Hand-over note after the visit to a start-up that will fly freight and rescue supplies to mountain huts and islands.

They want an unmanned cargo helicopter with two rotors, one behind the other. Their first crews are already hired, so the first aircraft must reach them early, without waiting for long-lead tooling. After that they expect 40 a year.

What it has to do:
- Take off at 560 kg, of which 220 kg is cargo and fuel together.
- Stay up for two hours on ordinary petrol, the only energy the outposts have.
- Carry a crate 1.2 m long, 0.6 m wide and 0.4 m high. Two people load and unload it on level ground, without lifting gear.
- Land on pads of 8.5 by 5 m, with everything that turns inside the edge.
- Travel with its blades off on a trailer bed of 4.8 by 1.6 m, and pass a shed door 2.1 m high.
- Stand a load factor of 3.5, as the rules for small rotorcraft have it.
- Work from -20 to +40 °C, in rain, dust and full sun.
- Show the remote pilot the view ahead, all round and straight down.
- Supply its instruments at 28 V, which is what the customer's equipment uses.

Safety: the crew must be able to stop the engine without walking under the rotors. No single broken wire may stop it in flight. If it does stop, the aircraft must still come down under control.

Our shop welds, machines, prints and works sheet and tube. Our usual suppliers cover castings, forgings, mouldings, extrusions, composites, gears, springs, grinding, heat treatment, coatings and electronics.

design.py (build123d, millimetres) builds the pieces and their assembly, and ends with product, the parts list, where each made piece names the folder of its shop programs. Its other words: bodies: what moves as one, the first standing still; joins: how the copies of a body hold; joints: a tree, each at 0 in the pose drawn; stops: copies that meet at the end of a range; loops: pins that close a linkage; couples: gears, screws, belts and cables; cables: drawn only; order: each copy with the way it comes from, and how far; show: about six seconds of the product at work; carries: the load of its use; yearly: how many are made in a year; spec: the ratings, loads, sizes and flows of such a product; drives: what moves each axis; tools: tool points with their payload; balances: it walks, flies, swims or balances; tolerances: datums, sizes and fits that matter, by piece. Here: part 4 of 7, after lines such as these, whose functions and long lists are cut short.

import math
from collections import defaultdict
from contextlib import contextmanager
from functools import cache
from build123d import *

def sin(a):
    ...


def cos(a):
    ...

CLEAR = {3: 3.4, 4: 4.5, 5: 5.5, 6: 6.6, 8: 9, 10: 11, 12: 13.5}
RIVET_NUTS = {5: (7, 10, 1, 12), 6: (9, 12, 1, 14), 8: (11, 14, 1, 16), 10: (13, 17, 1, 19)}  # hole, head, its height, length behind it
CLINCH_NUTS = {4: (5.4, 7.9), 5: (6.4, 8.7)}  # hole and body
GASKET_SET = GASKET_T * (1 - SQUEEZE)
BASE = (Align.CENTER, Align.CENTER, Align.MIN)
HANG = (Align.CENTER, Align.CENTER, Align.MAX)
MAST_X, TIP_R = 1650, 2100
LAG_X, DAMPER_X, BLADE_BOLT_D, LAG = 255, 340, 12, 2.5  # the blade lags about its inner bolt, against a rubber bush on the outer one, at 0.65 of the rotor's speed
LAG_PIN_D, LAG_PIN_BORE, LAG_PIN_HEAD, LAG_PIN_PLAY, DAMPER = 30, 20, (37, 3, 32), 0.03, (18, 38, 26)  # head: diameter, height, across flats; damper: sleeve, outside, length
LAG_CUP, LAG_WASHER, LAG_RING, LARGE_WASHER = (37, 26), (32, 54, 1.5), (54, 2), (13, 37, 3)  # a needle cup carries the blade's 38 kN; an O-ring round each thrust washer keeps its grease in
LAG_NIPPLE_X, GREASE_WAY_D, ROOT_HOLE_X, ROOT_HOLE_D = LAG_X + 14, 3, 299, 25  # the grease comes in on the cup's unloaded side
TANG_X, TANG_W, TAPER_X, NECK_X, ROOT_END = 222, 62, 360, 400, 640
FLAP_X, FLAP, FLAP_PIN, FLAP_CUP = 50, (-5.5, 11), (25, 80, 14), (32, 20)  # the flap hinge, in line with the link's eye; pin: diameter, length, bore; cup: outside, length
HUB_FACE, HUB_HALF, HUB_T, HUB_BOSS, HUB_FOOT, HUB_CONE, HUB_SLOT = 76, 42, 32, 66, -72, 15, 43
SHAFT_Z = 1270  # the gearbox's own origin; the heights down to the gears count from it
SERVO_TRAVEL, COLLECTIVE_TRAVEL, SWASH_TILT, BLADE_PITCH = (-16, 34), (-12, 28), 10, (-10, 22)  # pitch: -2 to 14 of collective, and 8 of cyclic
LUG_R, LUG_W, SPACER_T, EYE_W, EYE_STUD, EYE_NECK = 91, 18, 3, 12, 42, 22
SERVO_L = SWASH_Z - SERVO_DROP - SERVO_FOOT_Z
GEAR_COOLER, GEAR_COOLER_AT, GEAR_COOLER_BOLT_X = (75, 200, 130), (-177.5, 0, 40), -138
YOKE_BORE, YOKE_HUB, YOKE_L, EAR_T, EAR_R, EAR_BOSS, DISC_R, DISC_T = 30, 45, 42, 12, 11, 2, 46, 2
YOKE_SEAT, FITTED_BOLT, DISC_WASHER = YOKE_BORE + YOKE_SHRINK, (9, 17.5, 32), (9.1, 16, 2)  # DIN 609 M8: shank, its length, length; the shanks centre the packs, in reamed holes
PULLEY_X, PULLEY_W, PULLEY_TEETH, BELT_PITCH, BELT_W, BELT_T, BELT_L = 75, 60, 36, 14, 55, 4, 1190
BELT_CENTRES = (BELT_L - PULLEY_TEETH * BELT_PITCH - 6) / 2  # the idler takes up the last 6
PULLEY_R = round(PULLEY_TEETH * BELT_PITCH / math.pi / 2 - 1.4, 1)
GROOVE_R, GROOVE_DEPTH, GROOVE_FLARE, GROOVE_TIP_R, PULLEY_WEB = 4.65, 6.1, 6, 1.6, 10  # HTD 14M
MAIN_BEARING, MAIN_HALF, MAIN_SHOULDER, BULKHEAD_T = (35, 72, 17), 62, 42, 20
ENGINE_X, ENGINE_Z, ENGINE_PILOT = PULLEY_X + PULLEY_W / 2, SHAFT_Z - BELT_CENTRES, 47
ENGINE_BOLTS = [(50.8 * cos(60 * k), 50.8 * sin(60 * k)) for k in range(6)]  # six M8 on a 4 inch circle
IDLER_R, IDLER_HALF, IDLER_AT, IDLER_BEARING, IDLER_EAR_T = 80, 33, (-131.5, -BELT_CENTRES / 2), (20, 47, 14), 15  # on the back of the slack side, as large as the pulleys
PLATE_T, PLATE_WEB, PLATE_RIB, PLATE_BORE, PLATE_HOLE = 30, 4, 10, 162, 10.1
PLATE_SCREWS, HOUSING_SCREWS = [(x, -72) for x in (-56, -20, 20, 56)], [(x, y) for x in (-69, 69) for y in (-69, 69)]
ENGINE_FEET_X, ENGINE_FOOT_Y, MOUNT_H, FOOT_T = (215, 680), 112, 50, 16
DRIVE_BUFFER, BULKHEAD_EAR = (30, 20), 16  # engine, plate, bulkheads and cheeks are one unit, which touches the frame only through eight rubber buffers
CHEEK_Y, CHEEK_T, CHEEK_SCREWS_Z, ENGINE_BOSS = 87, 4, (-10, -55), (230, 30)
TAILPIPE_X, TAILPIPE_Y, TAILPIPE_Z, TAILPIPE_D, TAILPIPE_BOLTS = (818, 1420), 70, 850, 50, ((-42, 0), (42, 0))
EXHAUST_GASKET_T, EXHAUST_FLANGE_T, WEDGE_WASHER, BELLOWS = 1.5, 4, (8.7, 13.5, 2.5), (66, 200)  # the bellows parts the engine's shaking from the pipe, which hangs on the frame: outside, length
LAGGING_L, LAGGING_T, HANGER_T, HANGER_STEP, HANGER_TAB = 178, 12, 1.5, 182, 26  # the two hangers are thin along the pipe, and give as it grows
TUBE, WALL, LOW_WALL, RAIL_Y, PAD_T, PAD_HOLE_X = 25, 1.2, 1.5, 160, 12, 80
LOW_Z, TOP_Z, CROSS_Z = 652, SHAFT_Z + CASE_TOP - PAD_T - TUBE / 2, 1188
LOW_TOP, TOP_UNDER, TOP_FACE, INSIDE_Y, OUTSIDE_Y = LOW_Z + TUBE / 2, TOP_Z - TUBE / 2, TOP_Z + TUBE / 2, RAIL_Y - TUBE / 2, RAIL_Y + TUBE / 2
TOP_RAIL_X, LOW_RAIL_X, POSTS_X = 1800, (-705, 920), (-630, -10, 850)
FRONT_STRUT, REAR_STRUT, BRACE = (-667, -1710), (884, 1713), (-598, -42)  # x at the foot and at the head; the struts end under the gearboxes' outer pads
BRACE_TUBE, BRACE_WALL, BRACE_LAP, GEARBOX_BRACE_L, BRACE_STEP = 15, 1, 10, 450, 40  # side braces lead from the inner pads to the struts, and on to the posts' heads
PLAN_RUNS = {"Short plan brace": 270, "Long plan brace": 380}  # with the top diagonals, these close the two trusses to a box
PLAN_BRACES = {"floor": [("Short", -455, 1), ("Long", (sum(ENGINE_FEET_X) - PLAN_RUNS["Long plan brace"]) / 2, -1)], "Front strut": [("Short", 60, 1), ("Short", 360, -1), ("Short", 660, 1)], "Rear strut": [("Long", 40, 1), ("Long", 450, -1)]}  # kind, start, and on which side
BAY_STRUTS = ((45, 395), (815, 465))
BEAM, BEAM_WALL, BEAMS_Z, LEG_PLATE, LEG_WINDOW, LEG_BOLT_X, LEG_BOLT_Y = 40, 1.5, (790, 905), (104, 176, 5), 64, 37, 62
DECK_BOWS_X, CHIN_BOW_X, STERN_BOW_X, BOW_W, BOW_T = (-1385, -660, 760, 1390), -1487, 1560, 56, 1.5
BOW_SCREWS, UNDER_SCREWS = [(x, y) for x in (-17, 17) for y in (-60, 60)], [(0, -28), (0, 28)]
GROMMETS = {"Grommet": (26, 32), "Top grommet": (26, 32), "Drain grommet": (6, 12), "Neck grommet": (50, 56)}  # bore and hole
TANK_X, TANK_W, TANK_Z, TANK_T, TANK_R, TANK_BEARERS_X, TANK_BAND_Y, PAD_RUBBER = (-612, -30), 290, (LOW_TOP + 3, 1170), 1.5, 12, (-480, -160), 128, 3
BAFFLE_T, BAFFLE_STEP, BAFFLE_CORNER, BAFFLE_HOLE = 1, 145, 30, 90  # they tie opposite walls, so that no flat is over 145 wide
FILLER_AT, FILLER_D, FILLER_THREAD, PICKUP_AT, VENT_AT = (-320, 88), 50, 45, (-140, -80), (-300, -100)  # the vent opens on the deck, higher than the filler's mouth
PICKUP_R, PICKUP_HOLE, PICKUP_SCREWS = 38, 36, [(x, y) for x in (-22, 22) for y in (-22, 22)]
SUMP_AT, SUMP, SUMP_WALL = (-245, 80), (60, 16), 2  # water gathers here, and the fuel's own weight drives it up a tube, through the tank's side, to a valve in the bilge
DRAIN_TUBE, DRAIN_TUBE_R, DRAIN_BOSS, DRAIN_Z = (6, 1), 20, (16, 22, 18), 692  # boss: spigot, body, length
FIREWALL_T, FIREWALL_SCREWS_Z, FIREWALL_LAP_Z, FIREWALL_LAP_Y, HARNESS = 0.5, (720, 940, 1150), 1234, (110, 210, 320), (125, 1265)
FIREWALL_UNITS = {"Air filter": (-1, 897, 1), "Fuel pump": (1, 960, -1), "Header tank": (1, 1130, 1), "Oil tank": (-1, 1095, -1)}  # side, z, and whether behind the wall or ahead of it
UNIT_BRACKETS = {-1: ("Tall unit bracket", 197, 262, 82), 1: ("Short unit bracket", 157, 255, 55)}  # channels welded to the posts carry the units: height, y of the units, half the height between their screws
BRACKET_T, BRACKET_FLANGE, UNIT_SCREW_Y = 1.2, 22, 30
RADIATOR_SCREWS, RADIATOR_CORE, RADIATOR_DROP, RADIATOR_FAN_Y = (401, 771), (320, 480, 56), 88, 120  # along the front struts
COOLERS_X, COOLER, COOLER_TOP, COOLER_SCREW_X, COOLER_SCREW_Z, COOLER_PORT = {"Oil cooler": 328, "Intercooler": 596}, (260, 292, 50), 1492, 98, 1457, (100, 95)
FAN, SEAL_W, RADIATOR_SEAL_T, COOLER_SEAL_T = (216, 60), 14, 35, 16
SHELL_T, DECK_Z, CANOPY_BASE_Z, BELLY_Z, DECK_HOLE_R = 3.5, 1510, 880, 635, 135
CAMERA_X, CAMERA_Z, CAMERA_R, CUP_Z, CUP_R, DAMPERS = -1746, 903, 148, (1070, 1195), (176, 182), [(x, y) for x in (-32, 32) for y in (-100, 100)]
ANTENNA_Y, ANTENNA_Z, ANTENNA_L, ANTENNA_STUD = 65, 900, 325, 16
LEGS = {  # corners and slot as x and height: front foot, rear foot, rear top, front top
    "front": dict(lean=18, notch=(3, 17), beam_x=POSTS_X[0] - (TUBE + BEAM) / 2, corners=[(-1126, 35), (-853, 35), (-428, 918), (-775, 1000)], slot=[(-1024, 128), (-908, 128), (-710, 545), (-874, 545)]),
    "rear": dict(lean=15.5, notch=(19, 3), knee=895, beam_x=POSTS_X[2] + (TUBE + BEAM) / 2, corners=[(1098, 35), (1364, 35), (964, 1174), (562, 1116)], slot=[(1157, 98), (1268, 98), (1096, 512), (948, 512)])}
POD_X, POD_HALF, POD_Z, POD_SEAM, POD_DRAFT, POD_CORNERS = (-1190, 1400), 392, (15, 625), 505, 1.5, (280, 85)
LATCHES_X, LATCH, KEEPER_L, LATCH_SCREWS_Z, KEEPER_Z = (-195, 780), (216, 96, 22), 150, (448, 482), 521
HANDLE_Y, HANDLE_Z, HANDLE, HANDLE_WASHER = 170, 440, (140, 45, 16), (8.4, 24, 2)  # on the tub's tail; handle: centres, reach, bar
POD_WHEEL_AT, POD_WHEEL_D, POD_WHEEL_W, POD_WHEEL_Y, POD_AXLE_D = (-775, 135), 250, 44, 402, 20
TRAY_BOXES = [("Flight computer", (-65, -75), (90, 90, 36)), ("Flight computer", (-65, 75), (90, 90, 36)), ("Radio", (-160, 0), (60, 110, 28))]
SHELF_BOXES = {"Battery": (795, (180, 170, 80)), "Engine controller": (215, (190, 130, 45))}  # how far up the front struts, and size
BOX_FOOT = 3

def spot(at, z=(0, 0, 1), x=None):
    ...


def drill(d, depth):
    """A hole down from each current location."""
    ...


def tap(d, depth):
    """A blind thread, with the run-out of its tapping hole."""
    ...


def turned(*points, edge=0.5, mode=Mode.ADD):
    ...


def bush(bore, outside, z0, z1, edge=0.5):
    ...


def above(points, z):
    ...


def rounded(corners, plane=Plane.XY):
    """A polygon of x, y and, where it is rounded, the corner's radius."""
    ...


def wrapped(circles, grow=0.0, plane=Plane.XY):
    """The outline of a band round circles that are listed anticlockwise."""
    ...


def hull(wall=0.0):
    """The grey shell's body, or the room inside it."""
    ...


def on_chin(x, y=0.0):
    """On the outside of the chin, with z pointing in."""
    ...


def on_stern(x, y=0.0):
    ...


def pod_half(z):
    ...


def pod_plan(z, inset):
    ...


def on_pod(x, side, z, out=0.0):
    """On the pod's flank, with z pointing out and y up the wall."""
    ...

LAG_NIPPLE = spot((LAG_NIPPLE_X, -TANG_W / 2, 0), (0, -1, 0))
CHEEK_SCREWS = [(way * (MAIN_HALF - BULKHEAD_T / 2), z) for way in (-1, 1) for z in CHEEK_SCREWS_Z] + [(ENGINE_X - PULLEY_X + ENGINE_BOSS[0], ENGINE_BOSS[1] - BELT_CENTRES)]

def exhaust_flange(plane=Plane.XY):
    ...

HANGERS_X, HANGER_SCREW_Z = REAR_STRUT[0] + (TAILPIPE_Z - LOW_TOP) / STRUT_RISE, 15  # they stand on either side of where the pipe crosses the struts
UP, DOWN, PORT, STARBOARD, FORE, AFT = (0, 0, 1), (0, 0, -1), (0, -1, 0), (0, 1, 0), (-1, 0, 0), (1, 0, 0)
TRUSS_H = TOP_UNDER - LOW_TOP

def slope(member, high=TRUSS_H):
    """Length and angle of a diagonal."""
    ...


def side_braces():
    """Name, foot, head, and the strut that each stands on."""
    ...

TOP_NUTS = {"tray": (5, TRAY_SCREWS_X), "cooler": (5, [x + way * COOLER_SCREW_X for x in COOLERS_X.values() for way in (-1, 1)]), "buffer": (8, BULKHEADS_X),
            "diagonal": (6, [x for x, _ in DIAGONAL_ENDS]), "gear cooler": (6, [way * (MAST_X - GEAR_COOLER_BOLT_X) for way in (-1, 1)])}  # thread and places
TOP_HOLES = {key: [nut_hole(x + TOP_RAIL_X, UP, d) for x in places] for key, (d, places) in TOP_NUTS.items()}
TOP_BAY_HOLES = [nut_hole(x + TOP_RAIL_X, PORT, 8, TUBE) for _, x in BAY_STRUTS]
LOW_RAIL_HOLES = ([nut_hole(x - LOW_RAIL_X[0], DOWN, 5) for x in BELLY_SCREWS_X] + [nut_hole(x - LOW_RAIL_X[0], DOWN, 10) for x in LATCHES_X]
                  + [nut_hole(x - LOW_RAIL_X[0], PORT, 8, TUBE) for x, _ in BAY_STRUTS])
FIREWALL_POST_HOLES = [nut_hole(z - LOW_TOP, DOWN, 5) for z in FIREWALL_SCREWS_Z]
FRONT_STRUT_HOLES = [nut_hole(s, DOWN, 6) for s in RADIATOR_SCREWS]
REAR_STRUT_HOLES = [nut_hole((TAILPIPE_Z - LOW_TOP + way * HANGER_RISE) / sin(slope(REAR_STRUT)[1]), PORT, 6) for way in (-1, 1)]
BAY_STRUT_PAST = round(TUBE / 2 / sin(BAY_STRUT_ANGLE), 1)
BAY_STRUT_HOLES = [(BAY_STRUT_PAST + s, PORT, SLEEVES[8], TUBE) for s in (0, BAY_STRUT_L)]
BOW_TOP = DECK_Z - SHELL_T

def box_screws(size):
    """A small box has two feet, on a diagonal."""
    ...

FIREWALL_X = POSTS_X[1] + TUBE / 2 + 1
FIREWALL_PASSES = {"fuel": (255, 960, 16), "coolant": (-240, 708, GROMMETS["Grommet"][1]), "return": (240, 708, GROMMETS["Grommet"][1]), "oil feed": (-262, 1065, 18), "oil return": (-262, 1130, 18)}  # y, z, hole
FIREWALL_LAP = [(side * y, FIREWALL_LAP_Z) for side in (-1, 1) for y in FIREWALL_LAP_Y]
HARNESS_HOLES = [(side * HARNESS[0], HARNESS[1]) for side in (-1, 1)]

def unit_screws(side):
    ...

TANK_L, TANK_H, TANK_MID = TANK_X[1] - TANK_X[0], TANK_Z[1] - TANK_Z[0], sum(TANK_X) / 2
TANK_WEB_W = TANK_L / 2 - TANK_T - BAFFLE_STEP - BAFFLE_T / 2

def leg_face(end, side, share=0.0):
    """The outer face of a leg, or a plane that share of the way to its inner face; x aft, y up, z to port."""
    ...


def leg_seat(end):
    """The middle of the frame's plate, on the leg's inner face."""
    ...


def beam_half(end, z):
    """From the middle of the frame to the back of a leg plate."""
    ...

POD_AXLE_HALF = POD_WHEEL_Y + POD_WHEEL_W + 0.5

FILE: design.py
def make_pod_axle():
    with BuildPart() as axle:
        Cylinder(POD_AXLE_D / 2, 2 * POD_AXLE_HALF)
        with Locations(*[spot((0, 0, side * POD_AXLE_HALF), (0, 0, side)) for side in (-1, 1)]):
            tap(10, 20)
    return axle.part


# ---------------------------------------------------------------- Bought parts


HEADS = {"ISO4762": {4: (7, 4, 3), 5: (8.5, 5, 4), 6: (10, 6, 5), 8: (13, 8, 6), 10: (16, 10, 8), 12: (18, 12, 10)}, "ISO7380": {4: (7.6, 2.2, 2.5), 5: (9.5, 2.75, 3), 6: (10.5, 3.3, 4), 8: (14, 4.4, 5), 10: (17.5, 5.5, 6)},
         "ISO4017": {6: (10, 4, 0), 8: (13, 5.3, 0), 10: (16, 6.4, 0)}, "ISO10642": {12: (26.9, 7.44, 8)}}  # across, high, key
NUTS = {"ISO7040": {8: (13, 6.8, 9.2), 12: (18, 10.8, 14.4)}, "ISO4035": {6: (10, 3, 3), 8: (13, 4, 4)}}  # across flats, height of the hexagon and in all
WASHER = (13, 24, 2.5)  # M12


def hexagon(across, z0, z1, mode=Mode.ADD):
    with BuildSketch(Plane.XY.offset(z0)) as flats:
        RegularPolygon(across / 2, 6, major_radius=False)
    extrude(flats.sketch, z1 - z0, mode=mode)


def make_screw(standard, d, length):
    across, high, key = HEADS[standard][d]
    r, head = d / 2, across / 2
    top = {"ISO4762": [(r, 0), (head, 0, 0), (head, high, d / 10), (0, high)], "ISO7380": [(r, 0), (head, 0, 0), (head, 0.15 * high), (0.9 * head, 0.4 * high), (0.68 * head, 0.76 * high), (0.4 * head, high), (0, high)],
           "ISO10642": [(r, -high), (head, 0), (0, 0)]}.get(standard, [(r, 0, 0), (0, 0)])
    with BuildPart() as screw:
        turned((0, -length), (r, -length, 0.6), *top)
        if key:
            face = high * (standard in ("ISO4762", "ISO7380"))
            hexagon(key, face - 0.55 * high, face, Mode.SUBTRACT)
        else:
            hexagon(across, 0, high)
    return screw.part


def make_set_screw(d, length):
    with BuildPart() as screw:
        turned((0, -length), (d / 2, -length, 0.6), (d / 2, 0), (0, 0))
        hexagon(d / 2, -0.65 * d, 0, Mode.SUBTRACT)
    return screw.part


def make_fitted_bolt():
    d, shank, length = FITTED_BOLT
    across, high, _ = HEADS["ISO4017"][8]
    with BuildPart() as bolt:
        turned((0, -length), (4, -length, 0.6), (4, -shank), (d / 2, -shank), (d / 2, 0, 0), (0, 0))
        hexagon(across, 0, high)
    return bolt.part


def make_nut(standard, d):
    across, flats, high = NUTS[standard][d]
    with BuildPart() as nut:
        hexagon(across, 0, flats)
        Cylinder(0.45 * across, high, align=BASE)
        Cylinder(d / 2, 3 * high, mode=Mode.SUBTRACT)
    return nut.part


def make_rivet_nut(d):
    hole, head, high, length = RIVET_NUTS[d]
    with BuildPart() as nut:
        turned((d / 2, -length), (hole / 2, -length), (hole / 2, 0), (head / 2, 0), (head / 2, high), (d / 2, high), edge=0)
    return nut.part


def make_clinch_nut(d):
    hole, body = CLINCH_NUTS[d]
    with BuildPart() as nut:
        turned((d / 2, -0.9), (hole / 2, -0.9), (hole / 2, 0), (body / 2, 0), (body / 2, 2), (d / 2, 2), edge=0)
    return nut.part


def make_o_ring(size):
    bore, cord = size
    with BuildPart() as ring:
        Torus((bore + cord) / 2, cord / 2)
    return ring.part


def make_rivet():
    with BuildPart() as rivet:
        turned((0, -11), (2.9, -10), (4.35, -8), (2.5, -8), (2.5, 0), (4.35, 0), (2.9, 2), (0, 3), edge=0)
    return rivet.part


def make_tapping_screw():
    with BuildPart() as screw:
        turned((0, -13), (0.35, -13), (1.75, -10.2), (1.75, 0), (3.3, 0), (3.3, 1.7), (2.25, 2.9), (0, 2.9), edge=0)
    return screw.part


def make_dowel(d, length):
    with BuildPart() as dowel:
        turned((0, 0), (d / 2, 0), (d / 2, length), (0, length), edge=0.8)
    return dowel.part


def make_key(key):
    width, high, length, _ = key
    with BuildPart() as piece:
        with BuildSketch():
            SlotOverall(length, width)
        extrude(amount=high)
    return piece.part


def make_race(size, outer):
    """One ring of a ball bearing; the balls go with the outer one."""
    bore, outside, width = size
    parting = bore + 0.32 * (outside - bore)
    return bush(parting + 0.06, outside, 0, width, 0.3) if outer else bush(bore, parting, 0, width, 0.3)


def make_taper_race(size, outer):
    """The cup's back is at z = 0, the cone's at the full width."""
    bore, outside, width = (size[0] / 2, size[1] / 2, size[2])
    small, large, cup = outside - 7, outside - 2.5, 0.78 * width
    with BuildPart() as race:
        if outer:
            turned((small + 0.04, 0), (outside, 0), (outside, cup), (large + 0.04, cup), edge=0.3)
        else:
            turned((bore, 0), (bore + 4, 0), (bore + 4, 1.5), (small + (large - small) * 1.5 / cup, 1.5), (large, cup), (bore + 6, width), (bore, width), edge=0)
    return race.part


def make_seal(bore, outside):
    with BuildPart() as seal:
        turned((bore / 2, 0), (bore / 2 + 3, 0), (bore / 2 + 3, 6), (outside / 2 - 2, 6), (outside / 2 - 2, 0), (outside / 2, 0), (outside / 2, 8), (bore / 2 + 1, 8), (bore / 2, 3), edge=0)
    return seal.part


def make_plug(length, high, d=10):
    with BuildPart() as plug:
        Cylinder(d / 2, length, align=HANG)
        hexagon(d + 4, 0, high)
    return plug.part


def make_sight_glass():
    with BuildPart() as glass:
        Cylinder(8, 8, align=HANG)
        hexagon(22, 0, 7)
    return glass.part


def make_grease_nipple():
    with BuildPart() as nipple:
        turned((0, -5), (3, -5), (3, 0), (2.4, 0), (2.4, 6), (3.2, 7), (3.2, 8.5), (1.5, 10), (0, 10), edge=0)
        hexagon(7, 0, 3)
    return nipple.part


def make_speed_pickup():
    """Its face stands 1 off the mast."""
    with BuildPart() as pickup:
        turned((0, -15.5), (4, -15.5), (4, 18), (0, 18))
        hexagon(13, 0, 4)
    return pickup.part


def make_flap_cup():
    """Closed like the cup of a universal joint; z = 0 is its floor's outside."""
    outside, length = FLAP_CUP
    bore, floor = FLAP_PIN[0] / 2 + 0.02, FLAP_PIN[1] / 2 + 0.03 - HUB_HALF
    with BuildPart() as cup:
        turned((0, 0), (0, floor), (bore, floor), (bore, -length), (outside / 2, -length), (outside / 2, 0))
    return cup.part


def make_lag_bearing():
    """It is pressed in with its oil hole on the root's grease way."""
    outside, length = LAG_CUP
    with BuildPart() as cup:
        add(bush(LAG_PIN_D + 0.04, outside, -length / 2, length / 2))
        with Locations(Pos(-LAG_X, 0, 0) * LAG_NIPPLE):
            drill(GREASE_WAY_D, TANG_W / 2 - 4)
    return cup.part


def make_gear_oil_cooler():
    """In the gearbox's axes; its bar lies on the ends of the longerons."""
    with BuildPart() as cooler:
        with Locations(GEAR_COOLER_AT):
            Box(*GEAR_COOLER)
        with Locations((GEAR_COOLER_BOLT_X, 0, TOP_FACE + 1 - SHAFT_Z)):
            Box(24, 2 * OUTSIDE_Y, 4, align=BASE)
            with above([(0, -RAIL_Y), (0, RAIL_Y)], 4):
                drill(CLEAR[6], 4)
        with Locations(spot(Vector(GEAR_COOLER_AT) - (GEAR_COOLER[0] / 2, 0, 0), FORE)):
            add(bush(40, 116, -20, 0, 0), mode=Mode.SUBTRACT)
    return cooler.part


def make_rod_end_eye():
    """The bore is along y, the stud points down."""
    with BuildPart() as eye:
        Cylinder(12, 9, rotation=(90, 0, 0))
        chamfer(eye.edges().filter_by(GeomType.CIRCLE), 0.8)
        turned((0, -10), (4.4, -10), (4.4, -13.2), (4, -17), (4, 1.2 - EYE_STUD), (3.1, -EYE_STUD), (0, -EYE_STUD), edge=0)
        with Locations(spot((0, 4.05, 0), (0, 1, 0)), spot((0, -4.05, 0), (0, -1, 0))):
            Cylinder(9.2, 1, align=BASE, mode=Mode.SUBTRACT)
        Sphere(7.97, mode=Mode.SUBTRACT)
    return eye.part


def make_rod_end_ball():
    with BuildPart() as ball:
        Sphere(7.94)
        Box(20, EYE_W, 20, mode=Mode.INTERSECT)
        Cylinder(4, EYE_W, rotation=(90, 0, 0), mode=Mode.SUBTRACT)
    return ball.part


SERVO_CASE, SERVO_ROD_D, SERVO_ROD_FOOT = 128, 16, 88  # from the lower eye


def make_actuator_case():
    """Screw tube and motor side by side on a gear housing; z = 0 at the lower eye."""
    with BuildPart() as case:
        extrude(wrapped([(0, 0, 19), (0, 37, 18)], 0, Plane.XY.offset(EYE_NECK + 8)), 26)
        turned((0, EYE_NECK), (7, EYE_NECK), (7, EYE_NECK + 8, 0), (18, EYE_NECK + 8), (18, SERVO_CASE + 16), (13, SERVO_CASE + EYE_NECK), (0, SERVO_CASE + EYE_NECK))
        with Locations((0, 37, EYE_NECK + 8)):
            Cylinder(17, 100, align=BASE)
        with Locations((0, 0, SERVO_CASE + EYE_NECK)):
            drill(SERVO_ROD_D + 0.06, SERVO_CASE + EYE_NECK - SERVO_ROD_FOOT - SERVO_TRAVEL[0])
        with Locations(spot((0, 0, EYE_NECK), DOWN)):
            drill(8, 22)
    return case.part


def make_actuator_rod():
    with BuildPart() as rod:
        turned((0, SERVO_ROD_FOOT), (SERVO_ROD_D / 2, SERVO_ROD_FOOT), (SERVO_ROD_D / 2, SERVO_L - EYE_NECK - 10), (6.5, SERVO_L - EYE_NECK - 8), (6.5, SERVO_L - EYE_NECK), (0, SERVO_L - EYE_NECK))
        with Locations((0, 0, SERVO_L - EYE_NECK)):
            drill(8, 22)
    return rod.part


def make_disc_pack():
    """Four leaves, which are sold riveted together."""
    with BuildPart() as disc:
        with BuildSketch():
            add(wrapped([(DISC_R * cos(a), DISC_R * sin(a), 10) for a in (0, 90, 180, 270)]))
            add(wrapped([(28 * cos(a), 28 * sin(a), 5) for a in (0, 90, 180, 270)]), mode=Mode.SUBTRACT)
            with PolarLocations(DISC_R, 4):
                Circle(FITTED_BOLT[0] / 2, mode=Mode.SUBTRACT)
        extrude(amount=DISC_T)
    return disc.part


def make_belt():
    """x across the frame, y up from the main shaft; its teeth aren't drawn"""
    inside = [(0, -BELT_CENTRES, PULLEY_R + 0.03), (0, 0, PULLEY_R + 0.03), (*IDLER_AT, -IDLER_R - BELT_T - 0.03)]
    with BuildPart() as belt:
        extrude(wrapped(inside, BELT_T) - wrapped(inside), BELT_W / 2, both=True)
    return belt.part


HOUSING_X, CRANK_Z, CYLINDERS = PULLEY_X + MAIN_HALF + PLATE_T - ENGINE_X, -75, [(215, -1), (345, -1), (245, 1), (375, 1)]
OUTLET = spot((TAILPIPE_X[0] - ENGINE_X, TAILPIPE_Y, TAILPIPE_Z - ENGINE_Z), AFT, STARBOARD)
ENGINE_FOOT_Z = LOW_TOP + MOUNT_H - ENGINE_Z
ENGINE_FEET = [(x - ENGINE_X, y) for x in ENGINE_FEET_X for y in (-ENGINE_FOOT_Y, ENGINE_FOOT_Y)]


def rod(a, b, d):
    """A cylinder from a to b."""
    a, b = Vector(a), Vector(b)
    return Solid.make_cylinder(d / 2, (b - a).length, Plane(a, z_dir=b - a))


def make_engine():
    """A flat-four; the origin is the middle of its output flange's face, and x points aft."""
    socket = tuple(OUTLET.position)
    with BuildPart() as engine:
        extrude(wrapped([(0, 0, 78), (0, CRANK_Z - 25, 62)], 0, Plane.YZ.offset(HOUSING_X)), 92)  # reduction gear
        extrude(rounded([(side * 82, way * 82, 13) for side, way in ((-1, -1), (1, -1), (1, 1), (-1, 1))], Plane.YZ.offset(HOUSING_X)), 18)  # its mounting face
        extrude(rounded([(-95, CRANK_Z - 105, 50), (95, CRANK_Z - 105, 50), (95, 20, 45), (-95, 20, 45)], Plane.YZ.offset(150)), 320)  # crankcase
        parts = [rod((460, 0, CRANK_Z), (530, 0, CRANK_Z), 180), rod((400, 70, 50), (560, 70, 50), 70), rod((110, -50, 30), (110, -140, 30), 70),  # generator, starter, oil filter
                 rod((430, -150, 115), (430, 150, 115), 90), rod((420, -40, 0), (420, -40, 100), 50), rod((590, -90, 25), (590, -30, 25), 125), rod((590, -85, 25), (590, -150, 25), 60),  # plenum, turbocharger
                 rod((630, -135, socket[2]), (630, 135, socket[2]), 130), rod((640, *socket[1:]), socket, TAILPIPE_D), rod((500, 0, socket[2]), (600, 0, socket[2]), 60)]  # silencer; it and the turbocharger are drawn with their insulating jackets
        parts += [rod(*[(ENGINE_BOSS[0], side * CHEEK_Y, ENGINE_BOSS[1]) for side in (-1, 1)], 30)]  # upper mounting boss
        for x, side in CYLINDERS:
            parts += [rod((x, side * 80, CRANK_Z), (x, side * 220, CRANK_Z), 96), *(rod((x, side * y, CRANK_Z), (x, side * (y + 4), CRANK_Z), 124) for y in range(110, 205, 14))]
            parts += [Solid.extrude(rounded([(x + u * w, CRANK_Z + v * w, 22) for u, v in ((-1, -1), (1, -1), (1, 1), (-1, 1))], Plane.XZ.offset(-side * 212)).face(), (0, side * t, 0)) for w, t in ((61, 56), (48, 78))]  # head, rocker cover
            parts += [rod((x, side * 232, CRANK_Z + 50), (x + (430 - x) * 0.85, side * 120, 115), 34)]
        for x in ENGINE_FEET_X:
            parts += [Solid.make_box(44, 2 * ENGINE_FOOT_Y + 44, FOOT_T, Plane((x - ENGINE_X - 22, -ENGINE_FOOT_Y - 22, ENGINE_FOOT_Z)))]
            parts += [rod((x - ENGINE_X, y, ENGINE_FOOT_Z + 2), (x - ENGINE_X, y, CRANK_Z - 10), 30) for y in (-25, 25)]
        add(parts)
        extrude(exhaust_flange(Plane(OUTLET)), -14)
        add([rod((60, 0, 0), (100, 0, 0), 40.06), rod(socket, (socket[0] - 40, *socket[1:]), TAILPIPE_D - 4)], mode=Mode.SUBTRACT)
        with Locations(OUTLET), Locations(*TAILPIPE_BOLTS):
            drill(8, 14)
        with Locations(*[spot((HOUSING_X, y, z), FORE) for y, z in HOUSING_SCREWS]):
            drill(10, 18)
        with Locations(*[spot((ENGINE_BOSS[0], side * CHEEK_Y, ENGINE_BOSS[1]), (0, side, 0)) for side in (-1, 1)]):
            drill(8, 20)
        with above(ENGINE_FEET, ENGINE_FOOT_Z + FOOT_T):
            drill(CLEAR[10], FOOT_T)
    return engine.part


def make_engine_clutch():
    """The output flange on its centrifugal clutch; z points aft."""
    with BuildPart() as clutch:
        turned((0, -8), (ENGINE_PILOT / 2, -8), (ENGINE_PILOT / 2, 0), (64, 0), (64, 18), (76, 20), (76, 61.5), (20, 61.5), (20, 99.5), (0, 99.5))
        with Locations(*[spot((x, y, 0), DOWN) for x, y in ENGINE_BOLTS]):
            drill(8, 18)
    return clutch.part


def make_tailpipe_lagging():
    return bush(TAILPIPE_D - 1.5, TAILPIPE_D + 2 * LAGGING_T, 0, LAGGING_L, 3)


def make_exhaust_bellows():
    r, (outside, length) = TAILPIPE_D / 2, BELLOWS
    with BuildPart() as bellows:
        turned((r - 1, 0), (r, 0), (r, 25), (outside / 2, 32), (outside / 2, length - 17), (r, length - 10), (r, length), (r - 1, length), edge=0)
    return bellows.part


def make_exhaust_gasket():
    with BuildPart() as gasket:
        extrude(exhaust_flange(), EXHAUST_GASKET_T)
        for d, places in ((TAILPIPE_D - 2, [(0, 0)]), (CLEAR[8], TAILPIPE_BOLTS)):
            with above(places, EXHAUST_GASKET_T):
                drill(d, EXHAUST_GASKET_T)
    return gasket.part


def make_grommet(name, wall):
    bore, groove = (d / 2 for d in GROMMETS[name])
    flange, barb = groove + 2, groove + 0.6  # the barb goes through the hole
    with BuildPart() as grommet:
        turned((bore, -3), (flange, -3, 1), (flange, 0, 0), (groove, 0), (groove, wall), (barb, wall, 0), (barb, wall + 3, 1), (bore, wall + 3))
    return grommet.part


def make_engine_mount():
    with BuildPart() as mount:
        turned((0, 10), (5, 10), (5, 0), (25, 0), (25, 3), (22, MOUNT_H / 2), (25, MOUNT_H - 3), (25, MOUNT_H), (5, MOUNT_H), (5, MOUNT_H - 10), (0, MOUNT_H - 10), edge=0)
    return mount.part


def make_drive_buffer():
    r, high = DRIVE_BUFFER[0] / 2, DRIVE_BUFFER[1]
    with BuildPart() as buffer:
        turned((0, -18), (4, -18), (4, 0), (r, 0), (r, high), (4, high), (4, high - 10), (0, high - 10), edge=0)
    return buffer.part


def make_camera_damper():
    with BuildPart() as damper:
        turned((0, -18), (3, -18), (3, 0), (10, 0), (10, 20), (3, 20), (3, 14), (0, 14), edge=0)
    return damper.part


CAMERA_TOP, CAMERA_PAN_Z, CAMERA_CHEEK = CUP_Z[1] - 3 - 20 - CAMERA_Z, 152, 88  # above the ball's centre


def make_camera_base():
    with BuildPart() as base:
        turned((0, CAMERA_PAN_Z + 31), (40.05, CAMERA_PAN_Z + 31), (40.05, CAMERA_PAN_Z + 1), (163, CAMERA_PAN_Z + 1, 4), (163, CAMERA_PAN_Z + 40), (130, CAMERA_TOP, 6), (0, CAMERA_TOP))
        with above(DAMPERS, CAMERA_TOP):
            drill(6, 20)
    return base.part


def make_camera_yoke():
    r = CAMERA_R + 4
    with BuildPart() as yoke:
        Sphere(r)
        turned((0, 0), (r, 0, 0), (r, CAMERA_PAN_Z - 28), (r + 4, CAMERA_PAN_Z - 24), (r + 4, CAMERA_PAN_Z + 0.5, 3), (40, CAMERA_PAN_Z + 0.5), (40, CAMERA_PAN_Z + 30), (0, CAMERA_PAN_Z + 30))
        extrude(rounded([(-CAMERA_CHEEK, -r - 1), (CAMERA_CHEEK, -r - 1), (CAMERA_CHEEK, 104, 12), (-CAMERA_CHEEK, 104, 12)], Plane.YZ), r + 10, both=True, mode=Mode.SUBTRACT)
        add(Solid.make_sphere(CAMERA_R + 1) & Solid.make_box(400, 2 * CAMERA_CHEEK - 2, 400, Plane((-200, 1 - CAMERA_CHEEK, -200))), mode=Mode.SUBTRACT)
        with Locations(*[spot((0, side * r, 0), (0, side, 0)) for side in (-1, 1)]):
            drill(54, 7)
        with Locations(*[spot((0, side * (r - 7), 0), (0, side, 0)) for side in (-1, 1)]):
            Cylinder(16, 5, align=BASE)
        add(rod((0, -CAMERA_CHEEK - 21, 0), (0, CAMERA_CHEEK + 21, 0), 40.06), mode=Mode.SUBTRACT)
    return yoke.part


def make_camera_ball():
    with BuildPart() as ball:
        Sphere(CAMERA_R)
        Box(400, 2 * CAMERA_CHEEK - 3, 400, mode=Mode.INTERSECT)
        add(rod((0, -CAMERA_CHEEK - 20, 0), (0, CAMERA_CHEEK + 20, 0), 40))
        for y, z, d in ((0, -22, 84), (-48, 52, 30), (48, 52, 30)):  # day camera, thermal camera, range finder
            with Locations(spot((-CAMERA_R, y, z), FORE)):
                drill(d, CAMERA_R - math.sqrt(CAMERA_R ** 2 - (math.hypot(y, z) + d / 2) ** 2) + 3)
    return ball.part


def make_antenna():
    with BuildPart() as antenna:
        turned((0, ANTENNA_STUD), (4, ANTENNA_STUD), (4, 0), (7, 0), (7, -70), (3.5, -80), (3.5, 60 - ANTENNA_L), (5.5, 55 - ANTENNA_L), (5.5, -ANTENNA_L, 2), (0, -ANTENNA_L))
    return antenna.part


def cased_unit(size):
    with BuildPart() as box:
        with BuildSketch():
            RectangleRounded(*size[:2], 5)
        extrude(amount=size[2])
        chamfer(box.edges().group_by(Axis.Z)[-1], 2)
    return box.part


UNIT_SIZES = {"Air filter": (110, 200, 80), "Fuel pump": (90, 150, 60), "Header tank": (90, 130, 70), "Oil tank": (100, 190, 100)}


def make_tray_box(name):
    """It is screwed down by feet in its corners."""
    size = SHELF_BOXES[name][1] if name in SHELF_BOXES else next(size for box, _, size in TRAY_BOXES if box == name)
    with BuildPart() as box:
        add(cased_unit(size))
        with above(box_screws(size), BOX_FOOT):
            Box(16, 16, size[2], align=BASE, mode=Mode.SUBTRACT)
            drill(CLEAR[4], BOX_FOOT)
    return box.part


def make_firewall_unit(name):
    """It is screwed to its bracket through the firewall; the tanks have their caps on top."""
    (side, _, way), (_, high, deep) = FIREWALL_UNITS[name], UNIT_SIZES[name]
    with BuildPart() as box:
        add(cased_unit(UNIT_SIZES[name]))
        if name.endswith("tank"):
            with Locations(spot((0, way * high / 2, deep / 2 + 2), (0, way, 0))):
                Cylinder(22, 18, align=BASE)
        with Locations(*[spot((u, v, 0), DOWN) for u, v in unit_screws(side)]):
            drill(5, 10)
    return box.part


def fan():
    """Shroud, motor and four stays, on z = 0; the blades aren't drawn"""
    r, high = FAN[0] / 2, FAN[1]
    with BuildPart() as piece:
        turned((r - 3, 0), (r, 0), (r, high), (r - 3, high), edge=0)
        Cylinder(40, high, align=BASE)
        with Locations((0, 0, high - 4)), PolarLocations(0, 2, 45, 180):
            Box(2 * r - 4, 8, 4, align=BASE)
    return piece.part


RADIATOR_EARS = [(way * (RADIATOR_SCREWS[1] - RADIATOR_SCREWS[0]) / 2, y) for way in (-1, 1) for y in (-RAIL_Y, RAIL_Y)]

def make_radiator():
    """z = 0 lies under the struts, from which it hangs by four ears."""
    with BuildPart() as radiator:
        with Locations((0, 0, -RADIATOR_DROP)):
            Box(*RADIATOR_CORE, align=HANG)
            with Locations((0, -RADIATOR_FAN_Y), (0, RADIATOR_FAN_Y)):
                add(fan())
        for x, y in RADIATOR_EARS:
            with Locations(Pos(0, y) * Rot(0, 0, 180 * (x < 0)) * Pos(RADIATOR_CORE[0] / 2, 0, 0)):
                Box(3, TUBE, RADIATOR_DROP + 20, align=(Align.MIN, Align.CENTER, Align.MAX))
                Box(abs(x) + 12 - RADIATOR_CORE[0] / 2, TUBE, 3, align=(Align.MIN, Align.CENTER, Align.MAX))
        with above(RADIATOR_EARS, 0):
            drill(CLEAR[6], 3)
    return radiator.part


COOLER_SCREWS = [spot((x, side * COOLER[1] / 2, COOLER_SCREW_Z - COOLER_TOP), (0, side, 0)) for side in (-1, 1) for x in (-COOLER_SCREW_X, COOLER_SCREW_X)]


def make_deck_cooler():
    """z = 0 is the top of its core; the fan hangs under it."""
    with BuildPart() as cooler:
        Box(*COOLER, align=HANG)
        with Locations(spot((0, 0, -COOLER[2]), DOWN)):
            add(fan())
        with Locations(*COOLER_SCREWS):
            drill(5, 10)
    return cooler.part


def make_air_seal(core, high):
    """A sponge strip round a core's face."""
    with BuildPart() as seal:
        Box(*core[:2], high, align=BASE)
        Box(core[0] - 2 * SEAL_W, core[1] - 2 * SEAL_W, high, align=BASE, mode=Mode.SUBTRACT)
    return seal.part


def make_radiator_seal():
    """As the chin presses it."""
    return make_air_seal(RADIATOR_CORE, RADIATOR_SEAL_T) & RADIATOR_SEAL.inverse() * hull(SHELL_T - 1.5)


def make_pod_seal():
    """A sponge strip on the lid's cut edge."""
    with BuildPart() as seal:
        extrude(pod_plan(POD_SEAM + 1, 0) - pod_plan(POD_SEAM + 1, 3), -3)
    return seal.part


def make_lashing_eye():
    with BuildPart() as eye:
        turned((0, -13), (4, -13), (4, 0), (10, 0), (7, 6), (0, 6), edge=0)
        with Locations((0, 0, 18)):
            Torus(14, 4, rotation=(90, 0, 0))
    return eye.part


def make_tub_handle():
    centres, reach, d = HANDLE
    with BuildPart() as handle:
        with BuildLine() as path:
            FilletPolyline(*[(side * centres / 2, 0, z) for side, z in ((-1, 0), (-1, reach), (1, reach), (1, 0))], radius=20)
        with BuildSketch(Plane(path.wire() @ 0)):
            Circle(d / 2)
        sweep(path=path.wire())
        with Locations(*[spot((side * centres / 2, 0, 0), DOWN) for side in (-1, 1)]):
            drill(8, 16)
    return handle.part


def make_satellite_antenna():
    with BuildPart() as antenna:
        turned((0, -12), (4, -12), (4, 0), (30, 0), (30, 10), (22, 18), (0, 20), edge=0)
    return antenna.part


def make_fuel_pickup():
    with BuildPart() as pickup:
        turned((0, 15 - TANK_H), (14, 15 - TANK_H), (14, 50 - TANK_H), (6, 55 - TANK_H), (6, 0), (PICKUP_R, 0), (PICKUP_R, 4), (16, 4), (16, 22), (0, 22))
        with above(PICKUP_SCREWS, 4):
            drill(CLEAR[5], 4)
    return pickup.part


def make_deck_vent():
    with BuildPart() as vent:
        turned((0, -18), (4, -18), (4, 0), (9, 0), (9, 4), (5, 4), (5, 16), (12, 16), (12, 20), (8, 24), (0, 25), edge=0)
    return vent.part


def make_drain_valve():
    with BuildPart() as valve:
        turned((0, -22), (3.1, -22), (3.1, 0), (7, 0), (7, 8), (3, 8), (3, 16), (0, 16))
    return valve.part


def make_tank_band():
    """Round the tank and under its two bearers."""
    corners = [(x, z, TANK_R) for x, z in ((TANK_X[1] - TANK_R, TANK_Z[0] + TANK_R), (TANK_X[1] - TANK_R, TANK_Z[1] - TANK_R), (TANK_X[0] + TANK_R, TANK_Z[1] - TANK_R), (TANK_X[0] + TANK_R, TANK_Z[0] + TANK_R))]
    corners += [(x + way * (TUBE / 2 - 2 * WALL), LOW_Z - TUBE / 2 + 2 * WALL, 2 * WALL) for x, way in zip(TANK_BEARERS_X, (-1, 1))]
    with BuildPart() as band:
        extrude(wrapped(corners, 0.6, Plane.XZ) - wrapped(corners, 0, Plane.XZ), 10, both=True)
    return band.part


def make_tail_camera_lens():
    """Its stem goes through the stern, and its case is screwed on from inside."""
    with BuildPart() as lens:
        turned((0, -22), (11, -22), (11, 0), (15, 0), (15, 10), (9, 14), (0, 16))
    return lens.part


def make_tail_camera_case():
    with BuildPart() as block:
        Box(30, 40, 48, align=BASE)
        Cylinder(11, 20, align=BASE, mode=Mode.SUBTRACT)
    return block.part


def latch_at(x, side):
    return on_pod(x, side, LATCH_SCREWS_Z[1]) * Pos(0, KEEPER_Z - LATCH_SCREWS_Z[1], 0)


def make_latch_body():
    """z = 0 lies on the tub, y = 0 at the keeper's screw. The bail between its cheeks pulls down on the keeper."""
    length, high, thick = LATCH
    bail = latch_at(0, 1).inverse() * on_pod(0, 1, KEEPER_Z) * Pos(0, 14 + 4, 9)
    with BuildPart() as body:
        with BuildSketch():
            with Locations((0, POD_SEAM - 3 - KEEPER_Z)):
                RectangleRounded(length, high - 20, 8, align=(Align.CENTER, Align.MAX))
        extrude(amount=thick)
        chamfer(body.edges().group_by(Axis.Z)[-1], 5)
        for side in (-1, 1):
            with Locations((side * (length + KEEPER_L + 1) / 4, -1, 1.5)):
                Box((length - KEEPER_L - 1) / 2 - 4, 50, thick - 4, align=BASE)
        with Locations(bail):
            Cylinder(4, KEEPER_L + 20, rotation=(0, 90, 0))
        with above([(0, z - KEEPER_Z) for z in LATCH_SCREWS_Z], thick):
            drill(CLEAR[8], thick)
            drill(15, thick - 12)
    return body.part


def make_latch_keeper():
    with BuildPart() as keeper:
        extrude(rounded([(-15, 0), (14, 0), (14, LATCH[2] + 2, 8), (-15, LATCH[2] + 2, 8)], Plane.YZ), KEEPER_L / 2, both=True)
        with Locations((0, 0, LATCH[2] + 2)):
            drill(CLEAR[8], 30)
            drill(15, LATCH[2] + 2 - 13)
    return keeper.part


def make_pod_wheel():
    r, hub = POD_WHEEL_D / 2, pod_half(POD_WHEEL_AT[1]) + 1 - POD_WHEEL_Y
    with BuildPart() as wheel:
        turned((POD_AXLE_D / 2 + 0.1, hub), (20, hub), (20, 10), (r - 45, 14), (r - 40, 0), (r, 0, 9), (r, POD_WHEEL_W, 9), (r - 40, POD_WHEEL_W), (r - 45, POD_WHEEL_W - 14), (20, POD_WHEEL_W - 10), (20, POD_WHEEL_W), (POD_AXLE_D / 2 + 0.1, POD_WHEEL_W))
        for z, first in ((0, 0), (POD_WHEEL_W, 10)):
            with Locations((0, 0, z)), PolarLocations(r, 18, first):
                Box(20, 16, POD_WHEEL_W - 6, mode=Mode.SUBTRACT)
    return wheel.part


# ---------------------------------------------------------------- Where each copy goes, in the order of assembly

AT, BODIES, JOINS, JOINTS, LOOPS, STOPS, ORDER = defaultdict(list), {"airframe": []}, [], [], [], [], [[]]
HERE, FLIP = Location(), Rot(180, 0, 0)
SCREW_NAMES = {"ISO4762": "Cap screw", "ISO7380": "Button screw", "ISO4017": "Hexagon bolt", "ISO10642": "Countersunk bolt"}
HARDWARE = {}


def point(at, *p):
    return [round(v, 3) + 0.0 for v in (at * Pos(*p or (0, 0, 0))).position]


def heading(at, way):
    return [round(v, 6) + 0.0 for v in (at * Pos(way)).position - at.position]


def copy_of(name, at, body):
    AT[name].append(at)
    BODIES.setdefault(body, []).append(f"{name}-{len(AT[name])}")
    return BODIES[body][-1]


def step(copies, at, path):
    """path: the moves from its place outward, in the axes of at."""
    moves = [Vector(heading(at, move)) for move in path]
    how = {"path": [list(m) for m in moves]} if len(moves) > 1 else {"from": list(moves[0].normalized()), "travel": round(moves[0].length)} if moves else {}
    ORDER[-1].append({"put": copies, **how})


def join(copy, **joins):
    JOINS.extend([copy, other, kind] for kind, others in joins.items() for other in ([others] if isinstance(others, str) else others))
    return copy


def put(name, at=HERE, *path, body="airframe", **joins):
    copy = join(copy_of(name, at, body), **joins)
    step([copy], at, path)
    return copy


def unit(at, *path, **parts):
    """The parts of a bought unit go in together. Each is its name and its body."""
    copies = [copy_of(name, at, body) for name, body in parts.values()]
    step(copies, at, path)
    return copies


def several(name, places, travel, body="airframe", then=(), **joins):
    """Small pieces that come down their own z, after the moves of then; those that come the same way share a step."""
    ways = defaultdict(list)
    for at in places:
        ways[tuple(heading(at, UP))].append((at, join(copy_of(name, at, body), **joins)))
    for batch in ways.values():
        step([copy for _, copy in batch], HERE, [heading(batch[0][0], (0, 0, travel)), *then])


def screws(standard, d, length, places, body="airframe", then=()):
    name = f"{SCREW_NAMES[standard]} M{d}x{length}"
    HARDWARE[name] = f"{standard} M{d}x{length}"
    several(name, places, length + 2, body, then)


def lock_nuts(d, places, body="airframe", then=()):
    HARDWARE[f"Lock nut M{d}"] = f"ISO7040 M{d}"
    several(f"Lock nut M{d}", places, 20, body, then)


def at_points(frame, points, z, turn=HERE):
    return [frame * Pos(x, y, z) * turn for x, y in points]


@contextmanager
def group(name, at=HERE, *path):
    """Built aside, and then brought to its place."""
    ORDER.append([])
    yield
    steps = ORDER.pop()
    ORDER[-1].append({"group": name, "steps": steps})
    step([f"@{name}"], at, path)


def joint(name, kind, on, at, axis, moves=None, **words):
    JOINTS.append({"name": name, "type": kind, "on": on, "moves": moves or name, "at": point(at), "axis": heading(at, axis), **words})


def rivet_nuts(d, tube, at, holes, way=None):
    places = [at * spot(Vector(x, 0, 0) + Vector(way or face) * TUBE / 2, way or face) for x, face, hole, _ in holes if hole == RIVET_NUTS[d][0]]
    several(f"Rivet nut M{d}", places, 25, crimp=tube)
    return places


def diagonal_at(member, y, foot=LOW_TOP, high=TRUSS_H):
    return Pos(member[0], y, foot) * Rot(0, 0, 180 * (member[1] < member[0])) * Rot(0, -slope(member, high)[1], 0)


SIDES, ACROSS = (-1, 1), Rot(0, 0, 90)
SHELVES = {name: diagonal_at(FRONT_STRUT, 0) * Pos(s, 0, TUBE / 2) * ACROSS for name, (s, _) in SHELF_BOXES.items()}  # x points to port, y down the struts
NUTS_AT = {}


# Every thread without a lock nut or a jam nut is set in thread locker, which also seals those that reach oil or fuel.
# Spindle nuts and bearing sleeves are set in retaining compound, and then pinned. The exhaust's screws have wedge-lock washers. Yokes and bevel wheels are shrunk on hot.


def weld_frame():
    """TIG, in a jig."""
    low_at, top_at = ({side: Pos(x, side * RAIL_Y, z) for side in SIDES} for x, z in ((LOW_RAIL_X[0], LOW_Z), (-TOP_RAIL_X, TOP_Z)))
    low = {-1: put("Lower longeron", low_at[-1])}
    low[1] = put("Lower longeron", low_at[1], (0, 50, 0))
    for x in (*POSTS_X, *TANK_BEARERS_X):
        put("Cross tube", Pos(x, -INSIDE_Y, LOW_Z) * ACROSS, (0, 0, 40), weld=low.values())
    for x in ENGINE_FEET_X:
        put("Engine bearer", Pos(x, 0, LOW_TOP) * ACROSS, (0, 0, 40), weld=low.values())
    post_at = {(x, side): Pos(x, side * RAIL_Y, LOW_TOP) * Rot(0, -90, 0) for x in POSTS_X for side in SIDES}
    posts = {(x, side): put("Firewall post" if x == POSTS_X[1] else "Post", at, (40, 0, 0), weld=low[side]) for (x, side), at in post_at.items()}
    top = {side: put("Top longeron", top_at[side], (0, 0, 40), weld=[posts[x, side] for x in POSTS_X]) for side in SIDES}
    for x in POSTS_X:
        put("Cross tube", Pos(x, -INSIDE_Y, CROSS_Z) * ACROSS, (0, 40, 0), weld=[posts[x, side] for side in SIDES])
    struts = {}
    for name, member in (("Front strut", FRONT_STRUT), ("Rear strut", REAR_STRUT), ("Tank bay brace", BRACE)):
        for side in SIDES:
            struts[name, side] = put("Tailpipe strut" if (name, side) == ("Rear strut", 1) else name, diagonal_at(member, side * RAIL_Y), (0, 40 * side * (1 if member[1] > member[0] else -1), 0), weld=[low[side], top[side]])
    for name, foot, head, strut in side_braces():
        way = Vector(head.X - foot.X, 0, head.Y - foot.Y)
        for side in SIDES:
            put(name, spot((foot.X, side * (OUTSIDE_Y + BRACE_TUBE / 2), foot.Y), (0, side, 0), way) * Pos(-BRACE_LAP, 0, 0), (0, 0, 30), weld=[struts[strut, side], top[side]])
    for plane, frame, rails in (("floor", Pos(0, 0, LOW_Z), low), *((name, diagonal_at(member, 0), {side: struts[name, side] for side in SIDES}) for name, member in (("Front strut", FRONT_STRUT), ("Rear strut", REAR_STRUT)))):
        for kind, x, side in PLAN_BRACES[plane]:
            _, angle = slope((0, PLAN_RUNS[f"{kind} plan brace"]), 2 * INSIDE_Y)
            put(f"{kind} plan brace", frame * Pos(x, side * INSIDE_Y, 0) * Rot(90 * side, 0, 0) * Rot(0, -angle, 0), (0, -40 * side, 0), weld=rails.values())
    for name, at in SHELVES.items():
        s, size = SHELF_BOXES[name]
        with group(f"shelf of the {name.lower()}", at, (0, 0, 10), (0, s - 315, 0), (400, 0, 0)):
            shelf = put("Shelf", at, weld=[struts["Front strut", side] for side in SIDES])
            several("Clinch nut M4", at_points(at, box_screws(size), 0, FLIP), 5, press=shelf)
    for end, x, way in (("front", POSTS_X[0], 1), ("rear", POSTS_X[2], -1)):
        beams = [put(f"{end.title()} {which} beam", Pos(LEGS[end]["beam_x"], -beam_half(end, z), z) * ACROSS, (0, 15 * way, 0), (700, 0, 0), weld=[posts[x, side] for side in SIDES]) for which, z in zip(("lower", "upper"), BEAMS_Z)]
        for side in SIDES:
            put("Leg plate", leg_face(end, side, 1) * Pos(*leg_seat(end), side * LEG_PLATE[2] / 2), (0, 0, -30 * side), weld=beams)
    for side in SIDES:
        for x in (end * MAST_X + dx for end in SIDES for dx in (-PAD_HOLE_X, PAD_HOLE_X)):
            put("Pad", Pos(x, side * RAIL_Y, TOP_FACE), (0, 0, 30), weld=top[side])
    for x in DECK_BOWS_X:
        with group(f"deck bow at {x}", HERE, (0, 0, 40)):
            bow = put("Deck bow", Pos(x, 0, 0), weld=top.values())
            several("Clinch nut M5", at_points(Pos(x, 0, 0), BOW_SCREWS, BOW_TOP - BOW_T, FLIP), 5, press=bow)
    for name, at in (("Front strut", on_chin(CHIN_BOW_X)), ("Rear strut", on_stern(STERN_BOW_X))):
        with group(f"keel bow on the {name.lower()}s", at, (0, 0, -90)):
            bow = put("Keel bow", at, weld=[struts[name, side] for side in SIDES])
            several("Clinch nut M5", at_points(at, UNDER_SCREWS, SHELL_T + BOW_T), 5, press=bow)
    put("Camera hanger", Pos(CAMERA_X, 0, 0), (0, 0, -40), weld=top.values())
    for side, z, _ in FIREWALL_UNITS.values():
        name, _, y, _ = UNIT_BRACKETS[side]
        put(name, spot((FIREWALL_X, side * y, z), FORE, (0, side, 0)), (30, 0, 0), weld=posts[POSTS_X[1], side])
    for side in SIDES:
        for key, (d, _) in TOP_NUTS.items():
            NUTS_AT[key, side] = rivet_nuts(d, top[side], top_at[side], TOP_HOLES[key])
        NUTS_AT["belly", side] = rivet_nuts(5, low[side], low_at[side], LOW_RAIL_HOLES)
        NUTS_AT["pod", side] = rivet_nuts(10, low[side], low_at[side], LOW_RAIL_HOLES)
        NUTS_AT["bay", side] = rivet_nuts(8, top[side], top_at[side], TOP_BAY_HOLES, (0, side, 0)) + rivet_nuts(8, low[side], low_at[side], LOW_RAIL_HOLES, (0, side, 0))
        NUTS_AT["firewall", side] = rivet_nuts(5, posts[POSTS_X[1], side], post_at[POSTS_X[1], side], FIREWALL_POST_HOLES)
        NUTS_AT["radiator", side] = rivet_nuts(6, struts["Front strut", side], diagonal_at(FRONT_STRUT, side * RAIL_Y), FRONT_STRUT_HOLES)
    NUTS_AT["tailpipe"] = rivet_nuts(6, struts["Rear strut", 1], diagonal_at(REAR_STRUT, RAIL_Y), REAR_STRUT_HOLES)


def on_nuts(key, through):
    return [at * Pos(0, 0, 1 + through) for side in SIDES for at in NUTS_AT[key, side]]


DRAIN_PORT = spot((SUMP_AT[0], TANK_W / 2, DRAIN_Z), STARBOARD)


def fit_tank():
    tank, top = Pos(TANK_MID, 0, TANK_Z[0]) * ACROSS, Pos(0, 0, TANK_Z[1])
    bearers = [f"Cross tube-{len(POSTS_X) + k + 1}" for k in range(2)]
    for x, bearer in zip(TANK_BEARERS_X, bearers):
        put("Tank pad", Pos(x, 0, LOW_TOP), (0, 0, 20), glue=bearer)
    with group("tank", HERE, (0, 0, 700)):
        lid = put("Tank top", tank)
        several("Clinch nut M5", at_points(top * Pos(*PICKUP_AT), PICKUP_SCREWS, -TANK_T, FLIP), 5, press=lid)
        flank = lambda side: spot((TANK_MID, side * (TANK_W / 2 - TANK_T), sum(TANK_Z) / 2), (0, side, 0), AFT)
        with group("drain side", HERE, (0, 100, 0)):
            wall = put("Tank drain side", flank(1), weld=lid)
            boss = put("Drain boss", DRAIN_PORT, (0, 0, -20), weld=wall)
            put("Drain tube", Pos(SUMP_AT[0], 0, 0), (0, -20, 0), weld=boss)
        bottom = put("Tank bottom", tank, (0, 0, -260), weld=[lid, wall])
        put("Tank sump", Pos(*SUMP_AT, TANK_Z[0]), (0, 0, -20), weld=bottom)
        middle, web_x = Pos(TANK_MID, 0, sum(TANK_Z) / 2), TANK_L / 2 - TANK_T - TANK_WEB_W / 2
        for way in SIDES:
            put("Tank web", middle * spot((way * web_x, 0, 0), STARBOARD, AFT), (-way * web_x, 0, 0), (0, 0, -160), weld=[lid, bottom])
        baffles = [put("Tank baffle", middle * spot((k * BAFFLE_STEP, 0, 0), AFT, STARBOARD), (-300, 0, 0), weld=[lid, bottom, wall, *(f"Tank web-{n}" for n in {-1: [1], 0: [], 1: [2]}[k])]) for k in (-1, 0, 1)]
        put("Tank side", flank(-1), (0, 0, 20), weld=[lid, bottom, *baffles])  # both sides join the baffles by a melt-through seam
        put("Filler neck", top * Pos(*FILLER_AT), (0, 0, 20), weld=lid)
        put("Pickup gasket", top * Pos(*PICKUP_AT), (0, 0, 10))
        put("Fuel pickup", top * Pos(*PICKUP_AT, GASKET_SET), (0, 0, TANK_H))
        screws("ISO4762", 5, 10, at_points(top * Pos(*PICKUP_AT), PICKUP_SCREWS, GASKET_SET + 4))
    for side in SIDES:
        put("Tank band", Pos(0, side * TANK_BAND_Y, 0), clamp=lid, tie=bearers)  # one turn of band, drawn tight by its screw lock
        ORDER[-1][-1]["in_place"] = "threaded"
    put("Drain elbow", DRAIN_PORT, (0, 0, 12))


FIREWALL, ENGINE = spot((FIREWALL_X, 0, 0), AFT, STARBOARD), Pos(ENGINE_X, 0, ENGINE_Z)
MAIN, BELT = (spot((PULLEY_X, 0, SHAFT_Z), AFT, x) for x in (UP, STARBOARD))
RADIATOR = diagonal_at(FRONT_STRUT, 0) * Pos(sum(RADIATOR_SCREWS) / 2, 0, -TUBE / 2 - 1)
RADIATOR_SEAL = RADIATOR * Pos(0, 0, -RADIATOR_DROP - RADIATOR_CORE[2]) * FLIP


def fit_engine():
    """It comes in from the side, behind the hanging belt; its pulley then slides into the slack belt from the empty tank bay, and the idler is set in its slot."""
    flange = ENGINE * spot((0, 0, 0), AFT, STARBOARD)
    with group("engine", HERE, (0, 0, 1), (8, 0, 0), (0, -520, 0)):
        step([copy_of("Engine", ENGINE, "airframe"), copy_of("Engine clutch", flange, "engine")], HERE, [])
        put("Engine plate", face := BELT * Pos(0, -BELT_CENTRES, MAIN_HALF), (0, 0, -75))
        screws("ISO4762", 10, 45, at_points(face, HOUSING_SCREWS, 0, FLIP))
        for x, y in ENGINE_FEET:
            put("Engine mount", ENGINE * Pos(x, y, ENGINE_FOOT_Z - MOUNT_H), (0, 0, -20))
        screws("ISO4017", 10, 25, at_points(ENGINE, ENGINE_FEET, ENGINE_FOOT_Z + FOOT_T))
    screws("ISO4017", 10, 12, at_points(ENGINE, ENGINE_FEET, ENGINE_FOOT_Z - MOUNT_H - 3, FLIP))
    screws("ISO4762", 10, 45, at_points(BELT, PLATE_SCREWS, MAIN_HALF + PLATE_T))
    put("Engine pulley", flange * FLIP, (0, 0, 300), (0, -900, 0), body="engine")
    screws("ISO4762", 8, 25, at_points(flange * FLIP, ENGINE_BOLTS, PULLEY_WEB), "engine", then=[(-300, 0, 0), (0, 0, 900)])
    fit_idler()
    for side in SIDES:
        at = spot((PULLEY_X, side * (CHEEK_Y + CHEEK_T / 2), SHAFT_Z), PORT, AFT)
        put("Drive cheek", at, (0, 0, -20 * side))
        screws("ISO4762", 8, 20, at_points(at, CHEEK_SCREWS, -side * CHEEK_T / 2, FLIP if side > 0 else HERE))
    joint("engine", "hinge", "airframe", ENGINE, FORE)
    fit_tailpipe()


def fit_tailpipe():
    """The lagging is pushed on tight; a band at each end, which holds it too, isn't drawn"""
    flange, on_pipe = ENGINE * OUTLET * Pos(0, 0, EXHAUST_GASKET_T), lambda x, way=1: spot((x, TAILPIPE_Y, TAILPIPE_Z), (way, 0, 0), STARBOARD)
    put("Exhaust gasket", ENGINE * OUTLET, (0, 0, 20))
    with group("tailpipe", HERE, (140, 0, 0)):
        pipe = put("Tailpipe", flange * Pos(0, 0, BELLOWS[1]))
        for x, way in ((HANGERS_X - HANGER_STEP / 2, -1), (HANGERS_X + HANGER_STEP / 2, 1)):
            put("Tailpipe hanger", on_pipe(x, way), (0, 0, 220), weld=pipe)
            put("Tailpipe lagging", on_pipe(x + 2), (0, 0, 400), press=pipe)
        bellows = put("Exhaust bellows", flange, (0, 0, -20), weld=pipe)
        put("Tailpipe flange", flange, (0, 0, -10), weld=bellows)
    several("Wedge-lock washer", at_points(flange, TAILPIPE_BOLTS, EXHAUST_FLANGE_T), 10)
    screws("ISO4762", 8, 20, at_points(flange, TAILPIPE_BOLTS, EXHAUST_FLANGE_T + WEDGE_WASHER[2]))
    screws("ISO4017", 6, 16, [at * Pos(0, 0, 1 + HANGER_T) for at in NUTS_AT["tailpipe"]])


def close_engine_bay():
    wall, upper = put("Firewall", FIREWALL, (-770, 0, 0)), FIREWALL * Pos(0, 0, FIREWALL_T + RIVET_NUTS[5][2])
    several("Grommet", at_points(FIREWALL, [FIREWALL_PASSES[hose][:2] for hose in ("coolant", "return")], 0), -15, snap=wall)
    screws("ISO7380", 5, 10, on_nuts("firewall", FIREWALL_T))
    several("Rivet nut M5", at_points(FIREWALL, FIREWALL_LAP, FIREWALL_T), 15, crimp=wall)
    top = put("Firewall top", upper, (0, 150, 0))
    several("Top grommet", at_points(upper, HARNESS_HOLES, 0), -15, snap=top)
    screws("ISO7380", 5, 10, at_points(upper, FIREWALL_LAP, FIREWALL_T))
    for name, (side, z, way) in FIREWALL_UNITS.items():
        at = FIREWALL * Pos(side * UNIT_BRACKETS[side][2], z, 0) * (Pos(0, 0, FIREWALL_T) if way > 0 else FLIP * Pos(0, 0, BRACKET_T))
        put(name, at, (0, 0, 10), (150 * side, 0, 0))
        screws("ISO7380", 5, 8, at_points(at, unit_screws(side), -FIREWALL_T - BRACKET_T, FLIP))
    for side in SIDES:
        for member in BAY_STRUTS:
            at = diagonal_at(member, side * (OUTSIDE_Y + 1 + TUBE / 2), LOW_Z, TOP_Z - LOW_Z) * Pos(-BAY_STRUT_PAST, 0, 0)
            with group(f"bay strut at {member[0]}, {side}", HERE, (0, 130 * side, 0)):
                strut = put("Engine bay strut", at)
                several("Strut sleeve", [at * spot((x, 0, 0), PORT) for x, *_ in BAY_STRUT_HOLES], 30, weld=strut)  # dressed flush
    screws("ISO4017", 8, 40, on_nuts("bay", TUBE))
